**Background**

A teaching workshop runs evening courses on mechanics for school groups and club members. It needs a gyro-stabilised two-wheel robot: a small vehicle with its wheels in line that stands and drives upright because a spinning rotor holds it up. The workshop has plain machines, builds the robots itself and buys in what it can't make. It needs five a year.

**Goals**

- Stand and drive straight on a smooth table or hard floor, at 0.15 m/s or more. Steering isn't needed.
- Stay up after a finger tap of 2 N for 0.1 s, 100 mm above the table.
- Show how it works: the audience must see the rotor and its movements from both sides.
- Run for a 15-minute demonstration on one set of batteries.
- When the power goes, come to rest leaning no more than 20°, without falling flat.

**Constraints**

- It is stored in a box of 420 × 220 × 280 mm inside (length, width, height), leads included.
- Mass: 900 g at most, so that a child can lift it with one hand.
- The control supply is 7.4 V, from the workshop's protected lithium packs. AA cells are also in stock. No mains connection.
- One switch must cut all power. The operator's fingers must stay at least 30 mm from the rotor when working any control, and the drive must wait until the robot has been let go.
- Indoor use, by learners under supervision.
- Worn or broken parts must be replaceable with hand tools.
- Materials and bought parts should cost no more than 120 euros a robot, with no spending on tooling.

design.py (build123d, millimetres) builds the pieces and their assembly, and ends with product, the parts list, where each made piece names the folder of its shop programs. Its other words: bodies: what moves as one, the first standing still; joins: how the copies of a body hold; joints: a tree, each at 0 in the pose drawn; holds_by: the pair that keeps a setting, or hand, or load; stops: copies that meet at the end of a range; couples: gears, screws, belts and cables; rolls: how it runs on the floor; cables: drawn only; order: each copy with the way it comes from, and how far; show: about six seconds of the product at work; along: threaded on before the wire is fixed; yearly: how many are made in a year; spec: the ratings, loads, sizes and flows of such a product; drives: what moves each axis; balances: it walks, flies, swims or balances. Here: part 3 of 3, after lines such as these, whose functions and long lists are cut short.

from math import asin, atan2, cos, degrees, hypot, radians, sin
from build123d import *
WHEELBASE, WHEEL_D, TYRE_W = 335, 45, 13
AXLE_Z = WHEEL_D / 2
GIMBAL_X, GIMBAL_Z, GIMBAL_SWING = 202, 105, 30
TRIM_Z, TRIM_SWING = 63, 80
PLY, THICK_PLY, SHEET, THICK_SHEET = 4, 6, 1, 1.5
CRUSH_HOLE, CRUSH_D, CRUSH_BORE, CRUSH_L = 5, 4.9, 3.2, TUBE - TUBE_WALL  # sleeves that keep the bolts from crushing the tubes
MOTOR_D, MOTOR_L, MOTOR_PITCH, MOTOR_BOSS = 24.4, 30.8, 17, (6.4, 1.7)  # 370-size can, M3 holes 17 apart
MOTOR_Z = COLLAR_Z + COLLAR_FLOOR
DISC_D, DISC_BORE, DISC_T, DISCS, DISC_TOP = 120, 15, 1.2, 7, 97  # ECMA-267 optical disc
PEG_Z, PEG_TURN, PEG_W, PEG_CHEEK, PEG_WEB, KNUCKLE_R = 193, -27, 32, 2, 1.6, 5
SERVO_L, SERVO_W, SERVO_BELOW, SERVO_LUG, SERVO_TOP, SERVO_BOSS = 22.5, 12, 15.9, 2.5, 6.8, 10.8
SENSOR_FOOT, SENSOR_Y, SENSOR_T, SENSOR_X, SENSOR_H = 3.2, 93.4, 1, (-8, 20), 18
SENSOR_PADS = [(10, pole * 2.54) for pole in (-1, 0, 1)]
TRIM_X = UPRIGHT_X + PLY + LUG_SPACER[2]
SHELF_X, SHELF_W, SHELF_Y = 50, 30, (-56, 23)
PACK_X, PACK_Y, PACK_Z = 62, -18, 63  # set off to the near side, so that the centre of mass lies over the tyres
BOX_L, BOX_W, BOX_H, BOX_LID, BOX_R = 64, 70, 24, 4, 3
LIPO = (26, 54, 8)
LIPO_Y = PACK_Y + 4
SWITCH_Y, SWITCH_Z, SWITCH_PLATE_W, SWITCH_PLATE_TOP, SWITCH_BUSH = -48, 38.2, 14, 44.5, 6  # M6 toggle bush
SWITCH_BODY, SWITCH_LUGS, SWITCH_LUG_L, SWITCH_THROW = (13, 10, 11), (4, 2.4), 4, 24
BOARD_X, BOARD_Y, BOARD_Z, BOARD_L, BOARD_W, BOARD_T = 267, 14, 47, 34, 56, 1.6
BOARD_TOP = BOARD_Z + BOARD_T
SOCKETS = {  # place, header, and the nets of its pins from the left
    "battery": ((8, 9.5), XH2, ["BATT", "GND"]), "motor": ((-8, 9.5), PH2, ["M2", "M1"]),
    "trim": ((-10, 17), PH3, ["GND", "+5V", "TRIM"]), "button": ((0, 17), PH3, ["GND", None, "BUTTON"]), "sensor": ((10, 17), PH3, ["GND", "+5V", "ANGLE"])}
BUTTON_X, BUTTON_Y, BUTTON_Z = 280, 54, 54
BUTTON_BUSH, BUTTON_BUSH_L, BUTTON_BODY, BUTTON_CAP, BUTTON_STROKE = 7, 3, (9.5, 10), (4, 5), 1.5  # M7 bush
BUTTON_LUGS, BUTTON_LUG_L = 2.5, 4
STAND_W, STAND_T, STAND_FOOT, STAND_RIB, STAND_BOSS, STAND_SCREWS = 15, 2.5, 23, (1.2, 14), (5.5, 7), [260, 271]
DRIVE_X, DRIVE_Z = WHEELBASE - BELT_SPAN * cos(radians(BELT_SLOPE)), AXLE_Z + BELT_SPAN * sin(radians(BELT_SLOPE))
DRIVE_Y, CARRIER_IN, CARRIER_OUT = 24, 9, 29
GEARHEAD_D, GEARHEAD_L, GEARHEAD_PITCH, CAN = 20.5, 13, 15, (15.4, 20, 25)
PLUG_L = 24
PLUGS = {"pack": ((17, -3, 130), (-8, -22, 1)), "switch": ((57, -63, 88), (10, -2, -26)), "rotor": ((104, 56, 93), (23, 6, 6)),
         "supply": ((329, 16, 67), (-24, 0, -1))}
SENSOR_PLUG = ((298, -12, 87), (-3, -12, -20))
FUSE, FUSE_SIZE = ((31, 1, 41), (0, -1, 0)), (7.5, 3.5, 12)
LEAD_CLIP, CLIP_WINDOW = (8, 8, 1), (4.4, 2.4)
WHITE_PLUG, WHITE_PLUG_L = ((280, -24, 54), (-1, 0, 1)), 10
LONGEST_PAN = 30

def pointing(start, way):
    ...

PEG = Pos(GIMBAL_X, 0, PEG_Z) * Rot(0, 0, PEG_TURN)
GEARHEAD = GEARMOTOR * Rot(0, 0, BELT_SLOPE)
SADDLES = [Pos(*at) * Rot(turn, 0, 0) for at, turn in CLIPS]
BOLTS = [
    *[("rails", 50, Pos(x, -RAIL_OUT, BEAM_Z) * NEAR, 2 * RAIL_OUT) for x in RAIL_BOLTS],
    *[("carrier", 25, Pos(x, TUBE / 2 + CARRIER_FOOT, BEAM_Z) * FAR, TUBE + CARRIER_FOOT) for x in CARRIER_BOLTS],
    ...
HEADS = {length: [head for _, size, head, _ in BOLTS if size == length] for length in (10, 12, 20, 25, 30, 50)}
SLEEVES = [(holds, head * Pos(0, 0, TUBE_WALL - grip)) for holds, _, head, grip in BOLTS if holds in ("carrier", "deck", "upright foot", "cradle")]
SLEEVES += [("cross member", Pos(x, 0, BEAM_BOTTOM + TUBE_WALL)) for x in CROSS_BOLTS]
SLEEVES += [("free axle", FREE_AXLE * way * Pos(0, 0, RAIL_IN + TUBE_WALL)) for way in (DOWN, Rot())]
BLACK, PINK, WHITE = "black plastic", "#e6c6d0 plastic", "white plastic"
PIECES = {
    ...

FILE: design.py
    "Red plug": {"bought": "in-line plug pair, 2 poles, keyed, 3 A", "material": "PA6", "finish": "#d83040 plastic", "grams": 0.7},
    "Sensor plug": {"bought": "in-line plug pair, 3 poles, keyed, 3 A", "material": "PA6", "finish": "#d83040 plastic", "grams": 0.8},
    "Rotor fuse": {"bought": "resettable PTC fuse, holds 0.9 A, trips from 1.8 A, 30 V, in a shrink sleeve", "material": "PVC", "finish": BLACK, "grams": 0.5},
    "Lead clip": {"bought": "self-adhesive cable saddle 8 x 8", "material": "PA6", "finish": WHITE, "grams": 0.15},
    "White plug": {"bought": "in-line plug pair JST XH, 3 A", "material": "PA6", "finish": WHITE, "grams": 0.6},
    "Power socket": {"bought": "JST XH header and plug, 2 poles, 3 A", "material": "PA6", "finish": WHITE, "grams": 0.4},
    "Motor socket": {"bought": "JST PH header and plug, 2 poles, 2 A", "material": "PA6", "finish": WHITE, "grams": 0.2},
    "Signal socket": {"bought": "JST PH header and plug, 3 poles, 2 A", "material": "PA6", "finish": WHITE, "grams": 0.3},
    "Pivot bearing outer": {"bought": "BEARING 688"},
    "Pivot bearing inner": {"bought": "BEARING 688"},
    "Axle bearing outer": {"bought": "BEARING 684"},
    "Axle bearing inner": {"bought": "BEARING 684"},
    "Spindle bearing outer": {"bought": "BEARING 684"},
    "Spindle bearing inner": {"bought": "BEARING 684"},
    "Circlip": {"bought": "DIN6799 6", "finish": "blackened steel"},
    "Magnet": {"bought": "MAGNET 6x3"},  # magnetised across its diameter; it may lie any way round, since the sensor is zeroed after assembly
    "Dowel": {"bought": "ISO2338 2x12"},
    # screws that have no lock nut and go into metal are set with medium threadlocker
    "Axle bolt": {"bought": "ISO4762 M3x50"},
    "Trunnion screw": {"bought": "ISO7045 M3x14"},
    "Motor screw": {"bought": "ISO7045 M3x20"},
    **{f"Screw M3x{length}": {"bought": f"{'ISO4762' if length > LONGEST_PAN else 'ISO7045'} M3x{length}"} for length in HEADS},
    "Gearmotor screw": {"bought": "ISO4762 M2.5x6"},
    "Horn screw": {"bought": "ISO7045 M2x6"},
    "Lug screw": {"bought": "ISO7045 M2x14"},
    "Tapping screw": {"bought": "TAPPING 2.2x6.5"},
    "Hood screw": {"bought": "TAPPING 2.2x9.5", "finish": "blackened steel"},
    "Skid screw": {"bought": "TAPPING 2.2x6.5"},
    "Stand screw": {"bought": "TAPPING 2.2x9.5"},
    "Weight screw": {"bought": "TAPPING 2.9x9.5"},
    "Set screw": {"bought": "ISO4026 M3x4"},
    "Insert": {"bought": "INSERT M3x3"},
    "Hub set screw": {"bought": "ISO4026 M3x3"},
    "Nut": {"bought": "ISO10511 M3"},
    "Lug spacer": {"bought": "nylon spacer 2.2 x 4 x 4", "material": "PA6", "finish": BLACK, "grams": 0.04},
    "Lug nut": {"bought": "ISO10511 M2"},
    "Axle nut": {"bought": "ISO10511 M3"},
    "Rotor nut": {"bought": "ISO7040 M6"},
    "Fork washer": {"bought": "ISO7089 M3", "finish": "blackened steel"},
    "Axle washer": {"bought": "ISO7089 M3"},
    "Crossbar washer": {"bought": "ISO7089 M3", "finish": "blackened steel"},
}


# ---------------------------------------------------------------- wiring
WIRE_D = 1.2
RED_WIRE, BLACK_WIRE, WHITE_WIRE = "#c8283c plastic", "black rubber", "white plastic"


def lead(finish, *points, d=WIRE_D):
    """A wire through points (x, y, z), on the frame unless a body's name comes first. The second and the last but one only aim its ends."""
    bodies = [p[0] if isinstance(p[0], str) else "frame" for p in points]
    at = [Vector(*list(p)[-3:]) for p in points]
    first, last = (at.pop(1) - at[0]).normalized(), (at[-1] - at.pop(-2)).normalized()
    ways = [(b - a).normalized() for a, b in zip(at, at[1:])]
    ways = [first, *((a + b).normalized() for a, b in zip(ways, ways[1:])), last]
    through = zip([bodies[0], *bodies[2:-2], bodies[-1]], at, ways)
    return {"d": d, "finish": finish, "through": [[body, [round(v, 2) for v in p], [round(v, 3) for v in way]] for body, p, way in through]}


def beside(points, shift):
    return [tuple(Vector(p) + Vector(shift)) for p in points]


def into(plug, pole=0):
    """The last 4 mm of a wire that ends in an in-line plug."""
    at = pointing(*plug)
    return [tuple((at * Pos(1.2 * pole, 0, z)).position) for z in (-4, 0)]


def out_of(plug, pole=0, length=PLUG_L):
    at = pointing(*plug)
    return [tuple((at * Pos(1.2 * pole, 0, length + z)).position) for z in (0, 4)]


def down_to(name, net):
    """The last 4 mm of a wire that ends on the pin of that net, in a plug on the controller."""
    (x, y), (_, _, height, pitch), nets = SOCKETS[name]
    return [(BOARD_X + x + pitch * (nets.index(net) - (len(nets) - 1) / 2), BOARD_Y + y, BOARD_TOP + height + z) for z in (4, 0)]


def lug(side, row):
    """From a lug of the main switch, outward. The lever throws along x, so each row of lugs is one pole."""
    return [(SHELF_X + side * (SWITCH_LUGS[0] + x), SWITCH_Y + SHEET + SWITCH_BODY[2] + 2.5, SWITCH_Z + row * SWITCH_LUGS[1]) for x in (0.4, 5)]


def lug_across(side, row):
    """From the end of a lug, and behind the switch to its other side."""
    x, y, z = SHELF_X + side * SWITCH_LUGS[0], SWITCH_Y + SHEET + SWITCH_BODY[2] + SWITCH_LUG_L, SWITCH_Z + row * SWITCH_LUGS[1]
    return [(x - side * inward, y + back, z) for inward, back in ((0, 0), (0, 4), (3, 5.5), (9, 7))]


def through_clip(number, aside):
    return [tuple((SADDLES[number] * Pos(along, aside, LEAD_CLIP[2] + CLIP_WINDOW[1] / 2)).position) for along in (-15, -4, 4)]


def to_spin_motor(pole):
    """Through the clip over the far pivot, where the gimbal moves least, then up into the peg's mouth."""
    tag = MOTOR_Z + MOTOR_L + 2.3 - PEG_Z
    rise = [*through_clip(0, 0.7 * pole), (GIMBAL_X + 13 + pole, 50, 120), (GIMBAL_X + 13 + 2 * pole, 38, 131)]
    return [("gimbal", *p) for p in rise + [(PEG * Pos(3 * pole, y, z)).position for y, z in ((25, tag - 9), (16, tag - 0.5), (7.25, tag))]]


def along_beam(pole):
    """Round the far rail, then through three clips on the beam's far side and under the carrier, clear of every bolt."""
    aside = 0.7 * pole
    round_rail = [(79, 21, 33), (90, 28, 27), (96, 29, 17), (104, 28, 13), (116, 22, 13)]
    return [*beside(round_rail, (aside, -aside, 0)), *through_clip(2, aside)[1:], *through_clip(3, aside)[1:], *through_clip(4, aside), (292, 9 - aside, 12.8), (300, 6.5 - aside, 16)]


def button_lug(side):
    x = BUTTON_X - STAND_T - BUTTON_BODY[1] - BUTTON_LUG_L
    return [(x - out, BUTTON_Y + side * BUTTON_LUGS, BUTTON_Z) for out in (0, 4)]


def drive_tag(side):
    return [tuple((GEARHEAD * Pos(0, side * 6.5, -GEARHEAD_L - CAN[2] - z)).position) for z in (2, 5)]


BOX_END, LIPO_END = PACK_X - BOX_L / 2, (PACK_X - 4, LIPO_Y + LIPO[1] / 2, PACK_Z + BOX_H + LIPO[2] / 2)
PACK_LOOP = [LIPO_END, tuple(Vector(LIPO_END) + Vector(0, 4, 0)), (54, 24, 104), (52, 23, 129), (45, 20, 144), (32, 10, 153), (21, 8, 147), (19, 5, 136)]
OVER_WHEEL = [(304.5, 4.5, 25), (310, 6, 34), (317, 12, 44), (329, 21, 53), (340, 24, 60), (340, 17.5, 66.5)]
SENSOR_ARCH = [(214, 104, 97), (221, 103, 83), (240, 97, 69), (260, 89, 68), (270, 75, 76), (274, 62, 87), (288, 45, 94), (297, 20, 96), (299, -3, 96)]
SENSOR_RETURN = [(291, -28, 57), (287.5, -21, 52), (286, -6, 55), (284.5, 10, 58), (281.5, 20, 63), (278.5, 27, 63.5)]
SENSOR_STRANDS = [(BLACK_WIRE, -1, "GND"), (RED_WIRE, 0, "+5V"), (WHITE_WIRE, 1, "ANGLE")]
MOTOR_LOOP = [(269.5, -23, 69), (267.5, -20, 75.5), (262, -19, 78), (257.5, -20, 74), (256, -22, 67), (255, -23, 57), (251, -21, 42), (247.5, -9, 37), (247, 8, 41), (247.5, 15, 55), (252, 20, 66)]
TRIM_LEAD = [(99, 0, TRIM_Z + SERVO_W / 2), (99, 0, 75), (98.5, 8, 78), (98.5, 17, 78), (100, 27, 70), (110, 36, 57), (130, 38, 54), (142, 41, 57), (165, 41, 50),
             *through_clip(1, 0), (226, 39, 42), (240, 37, 54), (250, 33, 64)]
SERVO_STRANDS = [("#5a3020 plastic", -1, "GND"), (RED_WIRE, 0, "+5V"), ("#e88020 plastic", 1, "TRIM")]
BUTTON_LEAD = [(258, 48, 57), (260, 40, 63), (264.5, 34, 64)]

CABLES = [
    # rotor rail
    lead(RED_WIRE, (BOX_END, 6, 71), (BOX_END - 4, 6, 71), (22.5, 8, 63), (23.5, 11, 50), (28, 8.5, 42.5), *into(FUSE)),
    lead(RED_WIRE, *out_of(FUSE, length=FUSE_SIZE[2]), (32.5, -19, 40), (38, -24, 37.5), *lug_across(1, -1)[::-1]),
    lead(RED_WIRE, *lug(-1, -1), (32, -29, 35.5), (28, -10, 35), (25.5, 10, 35), (14, 23, 32), (-3, 26, 32), (-9, 28, 40), (-2, 31, 53), (7, 34, 75), (21, 38, 94), (39, 42, 98),
         (68, 48, 88), (92, 53, 90), *into(PLUGS["rotor"], 1)),
    lead(BLACK_WIRE, (BOX_END, 10, 71), (BOX_END - 4, 10, 71), (19, 20, 73), (22, 32, 78), (34, 37, 80), (63, 44, 79), (86, 51, 81), *into(PLUGS["rotor"], -1)),
    lead(RED_WIRE, *out_of(PLUGS["rotor"], 1), (155, 67, 102), (171, 66, 108), *to_spin_motor(1)),
    lead(BLACK_WIRE, *out_of(PLUGS["rotor"], -1), (155, 66, 100.5), (170, 64, 104), *to_spin_motor(-1)),
    # control rail
    lead(RED_WIRE, *PACK_LOOP, *into(PLUGS["pack"], 1)),
    lead(BLACK_WIRE, *beside(PACK_LOOP[:4], (3.5, 0, 0)), *beside(PACK_LOOP[4:], (1.5, 0, 0.5)), *into(PLUGS["pack"], -1)),
    lead(RED_WIRE, *out_of(PLUGS["pack"], 1), (10, -38, 131), (27, -51, 126), (41, -59, 115), *into(PLUGS["switch"], 1)),
    lead(BLACK_WIRE, *out_of(PLUGS["pack"], -1), (8, -37, 136), (22, -45, 139), (39, -55, 126), (47, -60, 110), *into(PLUGS["switch"], -1)),
    lead(RED_WIRE, *out_of(PLUGS["switch"], 1), (68.5, -62, 49), (67, -52, 42), (65, -38, 40.6), *lug(1, 1)[::-1]),
    lead(RED_WIRE, *lug_across(-1, 1), (62, -23.5, 39), (66.5, -18, 36.5), (67.5, -10, 35), (70, 8, 35), *along_beam(-1), *beside(OVER_WHEEL, (-1, 2, 1.5)), *into(PLUGS["supply"], 1)),
    lead(BLACK_WIRE, *out_of(PLUGS["switch"], -1), (70.5, -62, 48), (70, -46, 38), (70, -10, 35), (72, 7, 35), *along_beam(1), *OVER_WHEEL, *into(PLUGS["supply"], -1)),
    lead(RED_WIRE, *out_of(PLUGS["supply"], 1), (291, 19, 68), (279, 23, 68.5), *down_to("battery", "BATT")),
    lead(BLACK_WIRE, *out_of(PLUGS["supply"], -1), (291, 17, 66.5), (281, 21, 66), *down_to("battery", "GND")),

    # drive motor
    lead(RED_WIRE, *drive_tag(-1), (293.5, -23, 44), (287, -26, 46.5), *into(WHITE_PLUG, 1)),
    lead(BLACK_WIRE, *drive_tag(1), (300, -23, 53), (290, -24, 48.5), *into(WHITE_PLUG, -1)),
    lead(WHITE_WIRE, *out_of(WHITE_PLUG, 1, WHITE_PLUG_L), *MOTOR_LOOP, *down_to("motor", "M2")),
    lead(RED_WIRE, *out_of(WHITE_PLUG, -1, WHITE_PLUG_L), *beside(MOTOR_LOOP, (1.2, 1, -0.8)), *down_to("motor", "M1")),
    # angle sensor
    *[lead(finish, *[(GIMBAL_X + x, SENSOR_Y + SENSOR_T + y, GIMBAL_Z + z) for y in (0, 4)], *beside(SENSOR_ARCH, (0, 0, 1.1 * pole)), *into(SENSOR_PLUG, pole), d=1)
      for (finish, pole, _), (x, z) in zip(SENSOR_STRANDS, SENSOR_PADS)],
    *[lead(finish, *out_of(SENSOR_PLUG, pole), *beside(SENSOR_RETURN, (pole, 0, 0)), *down_to("sensor", net), d=1) for finish, pole, net in SENSOR_STRANDS],
    # trim servo
    *[lead(finish, *beside(TRIM_LEAD, (0.8 * pole, pole, 0)), *down_to("trim", net), d=1) for finish, pole, net in SERVO_STRANDS],
    # start button
    *[lead(finish, *button_lug(side), *beside(BUTTON_LEAD, (-side, 0, 0)), *down_to("button", net), d=1) for finish, side, net in ((BLACK_WIRE, 1, "GND"), (WHITE_WIRE, -1, "BUTTON"))],
]

# ---------------------------------------------------------------- order of assembly
ABOVE, BELOW, FROM_NEAR, FROM_FAR, FROM_LEFT, FROM_RIGHT = [0, 0, 1], [0, 0, -1], [0, -1, 0], [0, 1, 0], [-1, 0, 0], [1, 0, 0]
BOTH_SIDES, RAILS = {1: FROM_NEAR, 2: FROM_FAR}, ["Near fork rail-1", "Far fork rail-1"]


def copies(name, *numbers):
    return [f"{name}-{n}" for n in numbers]


def put(names, way=None, travel=40):
    names = [names] if isinstance(names, str) else names
    return {"put": names, "from": list(way), "travel": travel} if way else {"put": names}


def way_of(place):
    return [round(v) for v in Plane(place).z_dir]


def sleeved(*what):
    return [put(f"Crush sleeve-{k}", way_of(at), CRUSH_L + 2) for k, (holds, at) in enumerate(SLEEVES, 1) if holds in what]


def bolted(what):
    """Each screw from its head's side, then its nut from the other."""
    steps = []
    for k, (holds, length, head, _) in enumerate(BOLTS, 1):
        if holds == what:
            number = sum(size == length for _, size, _, _ in BOLTS[:k])
            steps += [put(f"Screw M3x{length}-{number}", way_of(head), length + 2), put(f"Nut-{k}", [-v for v in way_of(head)], 10)]
    return steps


def bearing(name, number, way, travel=10):
    return put([f"{name} bearing outer-{number}", f"{name} bearing inner-{number}"], way, travel)


def group(name, *steps):
    return {"group": name, "steps": list(steps)}


def formed(name, how):
    return {"put": [name], "in_place": how}


PEG_WAY = Vector(1, 0).rotate(Axis.Z, PEG_TURN)
ORDER = [
    put("Beam-1"), put("Rail cap-5", FROM_LEFT, 10), put("Rail cap-6", FROM_RIGHT, 10), *sleeved("carrier", "deck", "cross member"),
    *[step for n, way in BOTH_SIDES.items() for step in (put(copies("Rail packer", 2 * n - 1, 2 * n), way, 10), put(RAILS[n - 1], way))], *bolted("rails"),
    *[step for n, way in BOTH_SIDES.items() for step in (put(f"Skid-{n}", way, 10), put(copies("Skid screw", 2 * n - 1, 2 * n), way, 12))], *sleeved("upright foot", "cradle", "free axle"),
    put(copies("Rail cap", 1, 2), FROM_LEFT, 10), put(copies("Rail cap", 3, 4), FROM_RIGHT, 10),
    group("free wheel", put("Free hub-1"), put("Free tyre-1", FROM_NEAR), put("Axle sleeve-1", FROM_NEAR), *[put(f"Wheel spacer-{n}", way) for n, way in BOTH_SIDES.items()]),
    put("@free wheel", ABOVE, 50), put("Fork washer-2", FROM_FAR, 10), put("Axle bolt-1", FROM_FAR, 55), put("Fork washer-1", FROM_NEAR, 10), put("Axle nut-1", FROM_NEAR, 10),
    group("drive wheel", put("Drive hub-1"), put("Drive tyre-1", FROM_NEAR)),
    *[group(name.lower(), put(f"{name}-1"), put(f"Insert-{n}", ABOVE, 10)) for n, name in enumerate(("Motor pulley", "Axle pulley"), 1)],
    # The axle is pressed into the near bearing while a tube anvil backs its inner ring through the empty far seat.
    # The far bearing follows under a punch that bears on both its rings, with the axle's collar and the carrier's boss backed, so no force crosses the balls.
    group("drive", put("Drive carrier-1"), bearing("Axle", 1, FROM_NEAR), put("Drive axle-1", FROM_NEAR), bearing("Axle", 2, FROM_FAR, 20),
          put(["Gearmotor-1", "Gearmotor shaft-1"], FROM_NEAR), put(copies("Gearmotor screw", 1, 2), FROM_FAR, 10),
          put("@motor pulley", FROM_FAR, 15), put("@axle pulley", FROM_FAR, 15), put(copies("Set screw", 1, 2), ABOVE, 10),
          formed("Belt-1", "wound"),  # the endless belt is hung on the motor pulley and slid over the open side of the other
          put("@drive wheel", FROM_NEAR), put("Axle washer-1", FROM_NEAR, 10), put("Axle nut-2", FROM_NEAR, 10)),
    put("@drive", FROM_FAR, 70), *bolted("carrier"),
    group("deck", put("Deck-1"), put("Button stand-1", ABOVE), put(copies("Stand screw", 1, 2), BELOW, 12)), put("@deck", ABOVE), put("Board tray-1", ABOVE), *bolted("deck"),
    put(["Start button-1", "Button cap-1"], FROM_LEFT, 20), put("Button nut-1", FROM_RIGHT, 12),
    group("controller", put("Controller-1"), put(["Power socket-1", "Motor socket-1", *copies("Signal socket", 1, 2, 3)], ABOVE, 10)),
    put("@controller", ABOVE), put(copies("Tapping screw", 3, 4), ABOVE, 15), put("Hood-1", ABOVE), put(copies("Hood screw", 1, 2), ABOVE, 25),
    put("Riser-1", ABOVE), put("Cross member-1", ABOVE), put("Belly skid-1", BELOW, 10), *bolted("cross member"), put(copies("Corner bracket", 1, 2), ABOVE), *bolted("brackets"),
    group("rotor", put("Rotor hub-1"), put("Top disc-1", BELOW), *[put(f"Disc-{n}", BELOW) for n in range(1, DISCS)], put("Rotor washer-1", BELOW), put("Rotor nut-1", BELOW)),
    *[group(f"plate {n}", put(f"Side plate-{n}"), put(f"Bearing housing-{n}", way, 10), bearing("Pivot", n, way),
            *([put("Sensor bracket-1", way), *bolted("sensor"), put(copies("Stop pad", 1, 2), way)] if way == FROM_FAR else [])) for n, way in BOTH_SIDES.items()],
    # The spindle is pressed into the upper bearing while a tube anvil backs its inner ring through the empty lower seat.
    # The lower bearing follows under a punch that bears on both its rings, with the spindle's head and the pad's flange backed.
    group("spindle", put("Motor pad-1"), bearing("Spindle", 2, ABOVE), put("Spindle-1", ABOVE), bearing("Spindle", 1, BELOW, 20)),
    group("spin motor", put(["Spin motor-1", "Spin shaft-1"]), put("Drive dog-1", BELOW, 12)),
    group("gimbal", put("Crossbar-1"), put(copies("Trunnion", 1, 2), BELOW), put(copies("Dowel", 1, 2), ABOVE, 15), put(copies("Crossbar washer", 1, 2), ABOVE, 10),
          put(copies("Trunnion screw", 1, 2), ABOVE, 20), put("@spindle", ABOVE), put("Collar-1", ABOVE), put("@spin motor", ABOVE), put(copies("Motor screw", 1, 2), BELOW, 25),
          put("@rotor", BELOW), put("Hub set screw-1", FROM_RIGHT, 10), *[put(f"@plate {n}", way) for n, way in BOTH_SIDES.items()], put(copies("Circlip", 1, 2), ABOVE, 15)),
    put("@gimbal", ABOVE, 90), *bolted("plates"),
    group("crank", put("Crank-1"), put("Insert-3", ABOVE, 10), put("Magnet-1", FROM_FAR, 10)), put("@crank", FROM_FAR), put("Set screw-3", ABOVE, 10),
    # once wired, the sensor is set through its two test pads to give 2.5 V with the gimbal level, and 90 degrees over its 5 V
    put("Sensor board-1", FROM_FAR, 10), put(copies("Tapping screw", 1, 2), FROM_FAR, 10),
    put("Upright bracket-1", ABOVE), *bolted("upright foot"), put("Upright-1", ABOVE, 60), *bolted("upright"), formed("Beam tie-1", "tied"),
    put(copies("Lug spacer", 1, 2), FROM_RIGHT, 10), put(["Trim servo-1", "Trim servo output-1"], FROM_RIGHT, 20), put(copies("Lug screw", 1, 2), FROM_RIGHT, 16), put(copies("Lug nut", 1, 2), FROM_LEFT, 8),
    put("Trim arm-1", FROM_RIGHT, 10), put("Horn screw-1", FROM_RIGHT, 16), put("Trim weight-1", ABOVE), put("Weight screw-1", ABOVE),
    group("switch", put("Switch bracket-1"), put(["Main switch-1", "Switch lever-1"], FROM_FAR, 20), put("Switch nut-1", FROM_NEAR, 15)),
    put("Battery shelf-1", ABOVE), put("@switch", ABOVE), put("Cradle-1", ABOVE), *bolted("cradle"),
    group("battery", put("Battery box-1"), put(copies("Cell", 1, 2, 3, 4), ABOVE), put("Battery lid-1", ABOVE)),
    put("@battery", ABOVE), put("Lithium pack-1", ABOVE), formed("Near tie-1", "tied"), formed("Far tie-1", "tied"),
    put(copies("Red plug", 1, 2, 3, 4) + ["Sensor plug-1"], ABOVE, 60), put("White plug-1", FROM_NEAR), put("Rotor fuse-1", FROM_LEFT, 15),
    *[put(f"Lead clip-{n}", way_of(at), 8) for n, at in enumerate(SADDLES, 1)],
    put("Peg half-1", PEG_WAY, 50), put("Peg half-2", -PEG_WAY, 50), formed("Peg ring-1", "opened"), formed("Peg ring-2", "opened"),
]

X_AXIS, Y_AXIS, Z_AXIS = [1, 0, 0], [0, 1, 0], [0, 0, 1]
SWING = [-GIMBAL_SWING, GIMBAL_SWING]

product = {
    "name": "Gyro-stabilised two-wheeler",
    "yearly": 5,
    "pieces": PIECES,
    "bodies": {
        "frame": ["Beam-1"],
        "gimbal": ["Crossbar-1", "Motor pad-1", "Collar-1", "Spin motor-1", "Crank-1", "Insert-3", "Set screw-3", "Magnet-1", "Lead clip-1",
                   *[c for name in ("Trunnion", "Dowel", "Crossbar washer", "Trunnion screw", "Motor screw", "Circlip", "Pivot bearing inner", "Spindle bearing outer", "Peg half", "Peg ring") for c in copies(name, 1, 2)]],
        "rotor": ["Spin shaft-1", "Drive dog-1", "Spindle-1", *copies("Spindle bearing inner", 1, 2), "Rotor hub-1", "Hub set screw-1",
                  "Top disc-1", *copies("Disc", *range(1, DISCS)), "Rotor washer-1", "Rotor nut-1"],
        "trim arm": ["Trim servo output-1", "Trim arm-1", "Horn screw-1", "Trim weight-1", "Weight screw-1"],
        "free wheel": ["Free hub-1", "Free tyre-1"],
        "drive wheel": ["Drive axle-1", "Drive hub-1", "Drive tyre-1", "Axle washer-1", "Axle nut-2", "Axle pulley-1", "Insert-2", "Set screw-2", *copies("Axle bearing inner", 1, 2)],
        "motor pulley": ["Gearmotor shaft-1", "Motor pulley-1", "Insert-1", "Set screw-1"],
        "switch lever": ["Switch lever-1"],
        "button cap": ["Button cap-1"],
    },
    "joins": [
        *[[f"Rail cap-{n}", tube, "press"] for n, tube in enumerate(RAILS * 2 + ["Beam-1"] * 2, 1)],
        ["Free tyre-1", "Free hub-1", "press"], ["Drive tyre-1", "Drive hub-1", "press"],  # tyres and stop pads are stretched on
        *[[f"Lead clip-{n}", piece, "glue"] for n, piece in enumerate(("Crossbar-1", "Cross member-1", "Beam-1", "Beam-1", "Drive carrier-1"), 1)],
        ["Drive dog-1", "Spin shaft-1", "press"],
        *[join for n in (1, 2) for join in (
            [f"Axle bearing outer-{n}", "Drive carrier-1", "press"], [f"Axle bearing inner-{n}", "Drive axle-1", "press"],
            [f"Bearing housing-{n}", f"Side plate-{n}", "glue"], [f"Pivot bearing outer-{n}", f"Bearing housing-{n}", "press"],
            [f"Spindle bearing outer-{n}", "Motor pad-1", "press"], [f"Spindle bearing inner-{n}", "Spindle-1", "press"],
            [f"Circlip-{n}", f"Trunnion-{n}", "snap"], [f"Dowel-{n}", f"Trunnion-{n}", "press"], [f"Dowel-{n}", "Crossbar-1", "press"],
            [f"Stop pad-{n}", "Sensor bracket-1", "press"],
            [f"Peg ring-{n}", "Peg half-1", "clamp"], [f"Peg ring-{n}", "Peg half-2", "clamp"])],
        *[[name, "Controller-1", "solder"] for name in ("Power socket-1", "Motor socket-1", *copies("Signal socket", 1, 2, 3))],
        ["Insert-1", "Motor pulley-1", "press"], ["Insert-2", "Axle pulley-1", "press"], ["Insert-3", "Crank-1", "press"],  # knurled and melted in
        ["Magnet-1", "Crank-1", "glue"], *[["Beam tie-1", rail, "tie"] for rail in RAILS],
        *[[tie, piece, "tie"] for tie in ("Near tie-1", "Far tie-1") for piece in ("Battery box-1", "Cradle-1")], ["Far tie-1", "Lithium pack-1", "tie"],
    ],
    "joints": [
        {"name": "gimbal", "type": "hinge", "on": "frame", "moves": "gimbal", "at": [GIMBAL_X, 0, GIMBAL_Z], "axis": Y_AXIS, "range": SWING, "holds_by": "load"},
        {"name": "spin", "type": "hinge", "on": "gimbal", "moves": "rotor", "at": [GIMBAL_X, 0, MOTOR_Z], "axis": Z_AXIS},
        {"name": "trim", "type": "hinge", "on": "frame", "moves": "trim arm", "at": [TRIM_X, 0, TRIM_Z], "axis": X_AXIS, "range": [-TRIM_SWING, TRIM_SWING]},
        {"name": "free wheel", "type": "hinge", "on": "frame", "moves": "free wheel", "at": [0, 0, AXLE_Z], "axis": Y_AXIS},
        {"name": "drive wheel", "type": "hinge", "on": "frame", "moves": "drive wheel", "at": [WHEELBASE, 0, AXLE_Z], "axis": Y_AXIS},
        {"name": "motor pulley", "type": "hinge", "on": "frame", "moves": "motor pulley", "at": [DRIVE_X, DRIVE_Y, DRIVE_Z], "axis": Y_AXIS},
        {"name": "switch", "type": "hinge", "on": "frame", "moves": "switch lever", "at": [SHELF_X, SWITCH_Y - 2, SWITCH_Z], "axis": Z_AXIS, "range": [-SWITCH_THROW, 0],
         "holds_by": ["Switch lever-1", "Main switch-1"]},
        {"name": "start", "type": "slide", "on": "frame", "moves": "button cap", "at": [BUTTON_X, BUTTON_Y, BUTTON_Z], "axis": X_AXIS, "range": [-BUTTON_STROKE, 0],
         "holds_by": ["Button cap-1", "Start button-1"]},
    ],
    "stops": [{"joint": "gimbal", "at": GIMBAL_SWING, "between": ["Crank-1", "Stop pad-2"]}, {"joint": "gimbal", "at": -GIMBAL_SWING, "between": ["Crank-1", "Stop pad-1"]}],
    "couples": [{"follows": "motor pulley", "drive": "drive wheel", "between": ["Motor pulley-1", "Axle pulley-1"], "belt": "Belt-1"}],
    # The gimbal has no drive. It is top-heavy by 0.028 N m a radian and the frame by 0.47, so the rotor (0.086 N m s) holds both up, in a slow sway of 5 s.
    # The controller damps that sway: it swings the trim weight by four times the gimbal's angle, smoothed over 0.2 s.
    "drives": [
        {"joint": "spin", "by": ["Spin motor-1", "Spin shaft-1"], "rated": 0.004, "peak": 0.02, "speed": 24000},
        {"joint": "trim", "by": ["Trim servo-1", "Trim servo output-1"], "rated": 0.06, "peak": 0.18, "speed": 500},
        {"joint": "drive wheel", "by": ["Gearmotor-1", "Gearmotor shaft-1"], "rated": 0.05, "peak": 0.16, "speed": 520},
    ],
    "balances": True,
    "rolls": {"along": X_AXIS, "wheels": [["free wheel", "Free tyre-1"], ["drive wheel", "Drive tyre-1"]], "driven_by": "drive wheel"},
    # Rotor rail, 6 V 3 A: four AA cells, the PTC fuse, lower pole of the main switch, red plug 3, spin motor. The motor takes 0.6 A running and 2.5 A at a standstill:
    #   a start is over 1.8 A for under 3 s and passes, a held rotor trips the fuse in about 20 s.
    # Control rail, 7.4 V 3 A: lithium pack with its short-circuit guard, red plugs 1 and 2, upper pole of the main switch, along the beam, red plug 4,
    #   then J1, fuse F1 and the reverse guard Q1 on the controller.
    # 5 V 2 A from regulator U1: the microcontroller U2, the trim servo (0.65 A stalled) and the angle sensor.
    # Gearmotor (0.9 A stalled): bridge U3, J2, white plug.  Trim servo: pulses from U2 on J3.  Angle sensor: analogue output through the sensor plug and J5 to U2.
    # Start button: J4 to U2. It is kept down until the robot has been let go, and the drive starts 3 s after its release. U2 is flashed through the six test pads.
    # The main switch is the stop: it cuts both rails. There are no brakes; the rotor coasts and the belly skid catches the frame.
    "cables": CABLES,
    "order": ORDER,
    "show": [
        {"move": {"spin": -1080, "start": -BUTTON_STROKE}, "seconds": 1, "steady": True},
        {"move": {"spin": -2520, "start": 0, "gimbal": 18, "trim": 72}, "seconds": 1},
        {"move": {"spin": -3960, "gimbal": -16, "trim": -64}, "seconds": 1.2},
        {"move": {"spin": -5400, "gimbal": 6, "trim": 24, "drive wheel": 360}, "seconds": 1.4, "steady": True},
        {"move": {"spin": -6840, "gimbal": 0, "trim": 0, "drive wheel": 720}, "seconds": 1.4, "steady": True},
    ],
    "spec": {"size": [380, None, 243], "grams": 750, "volts": 7.4},
}
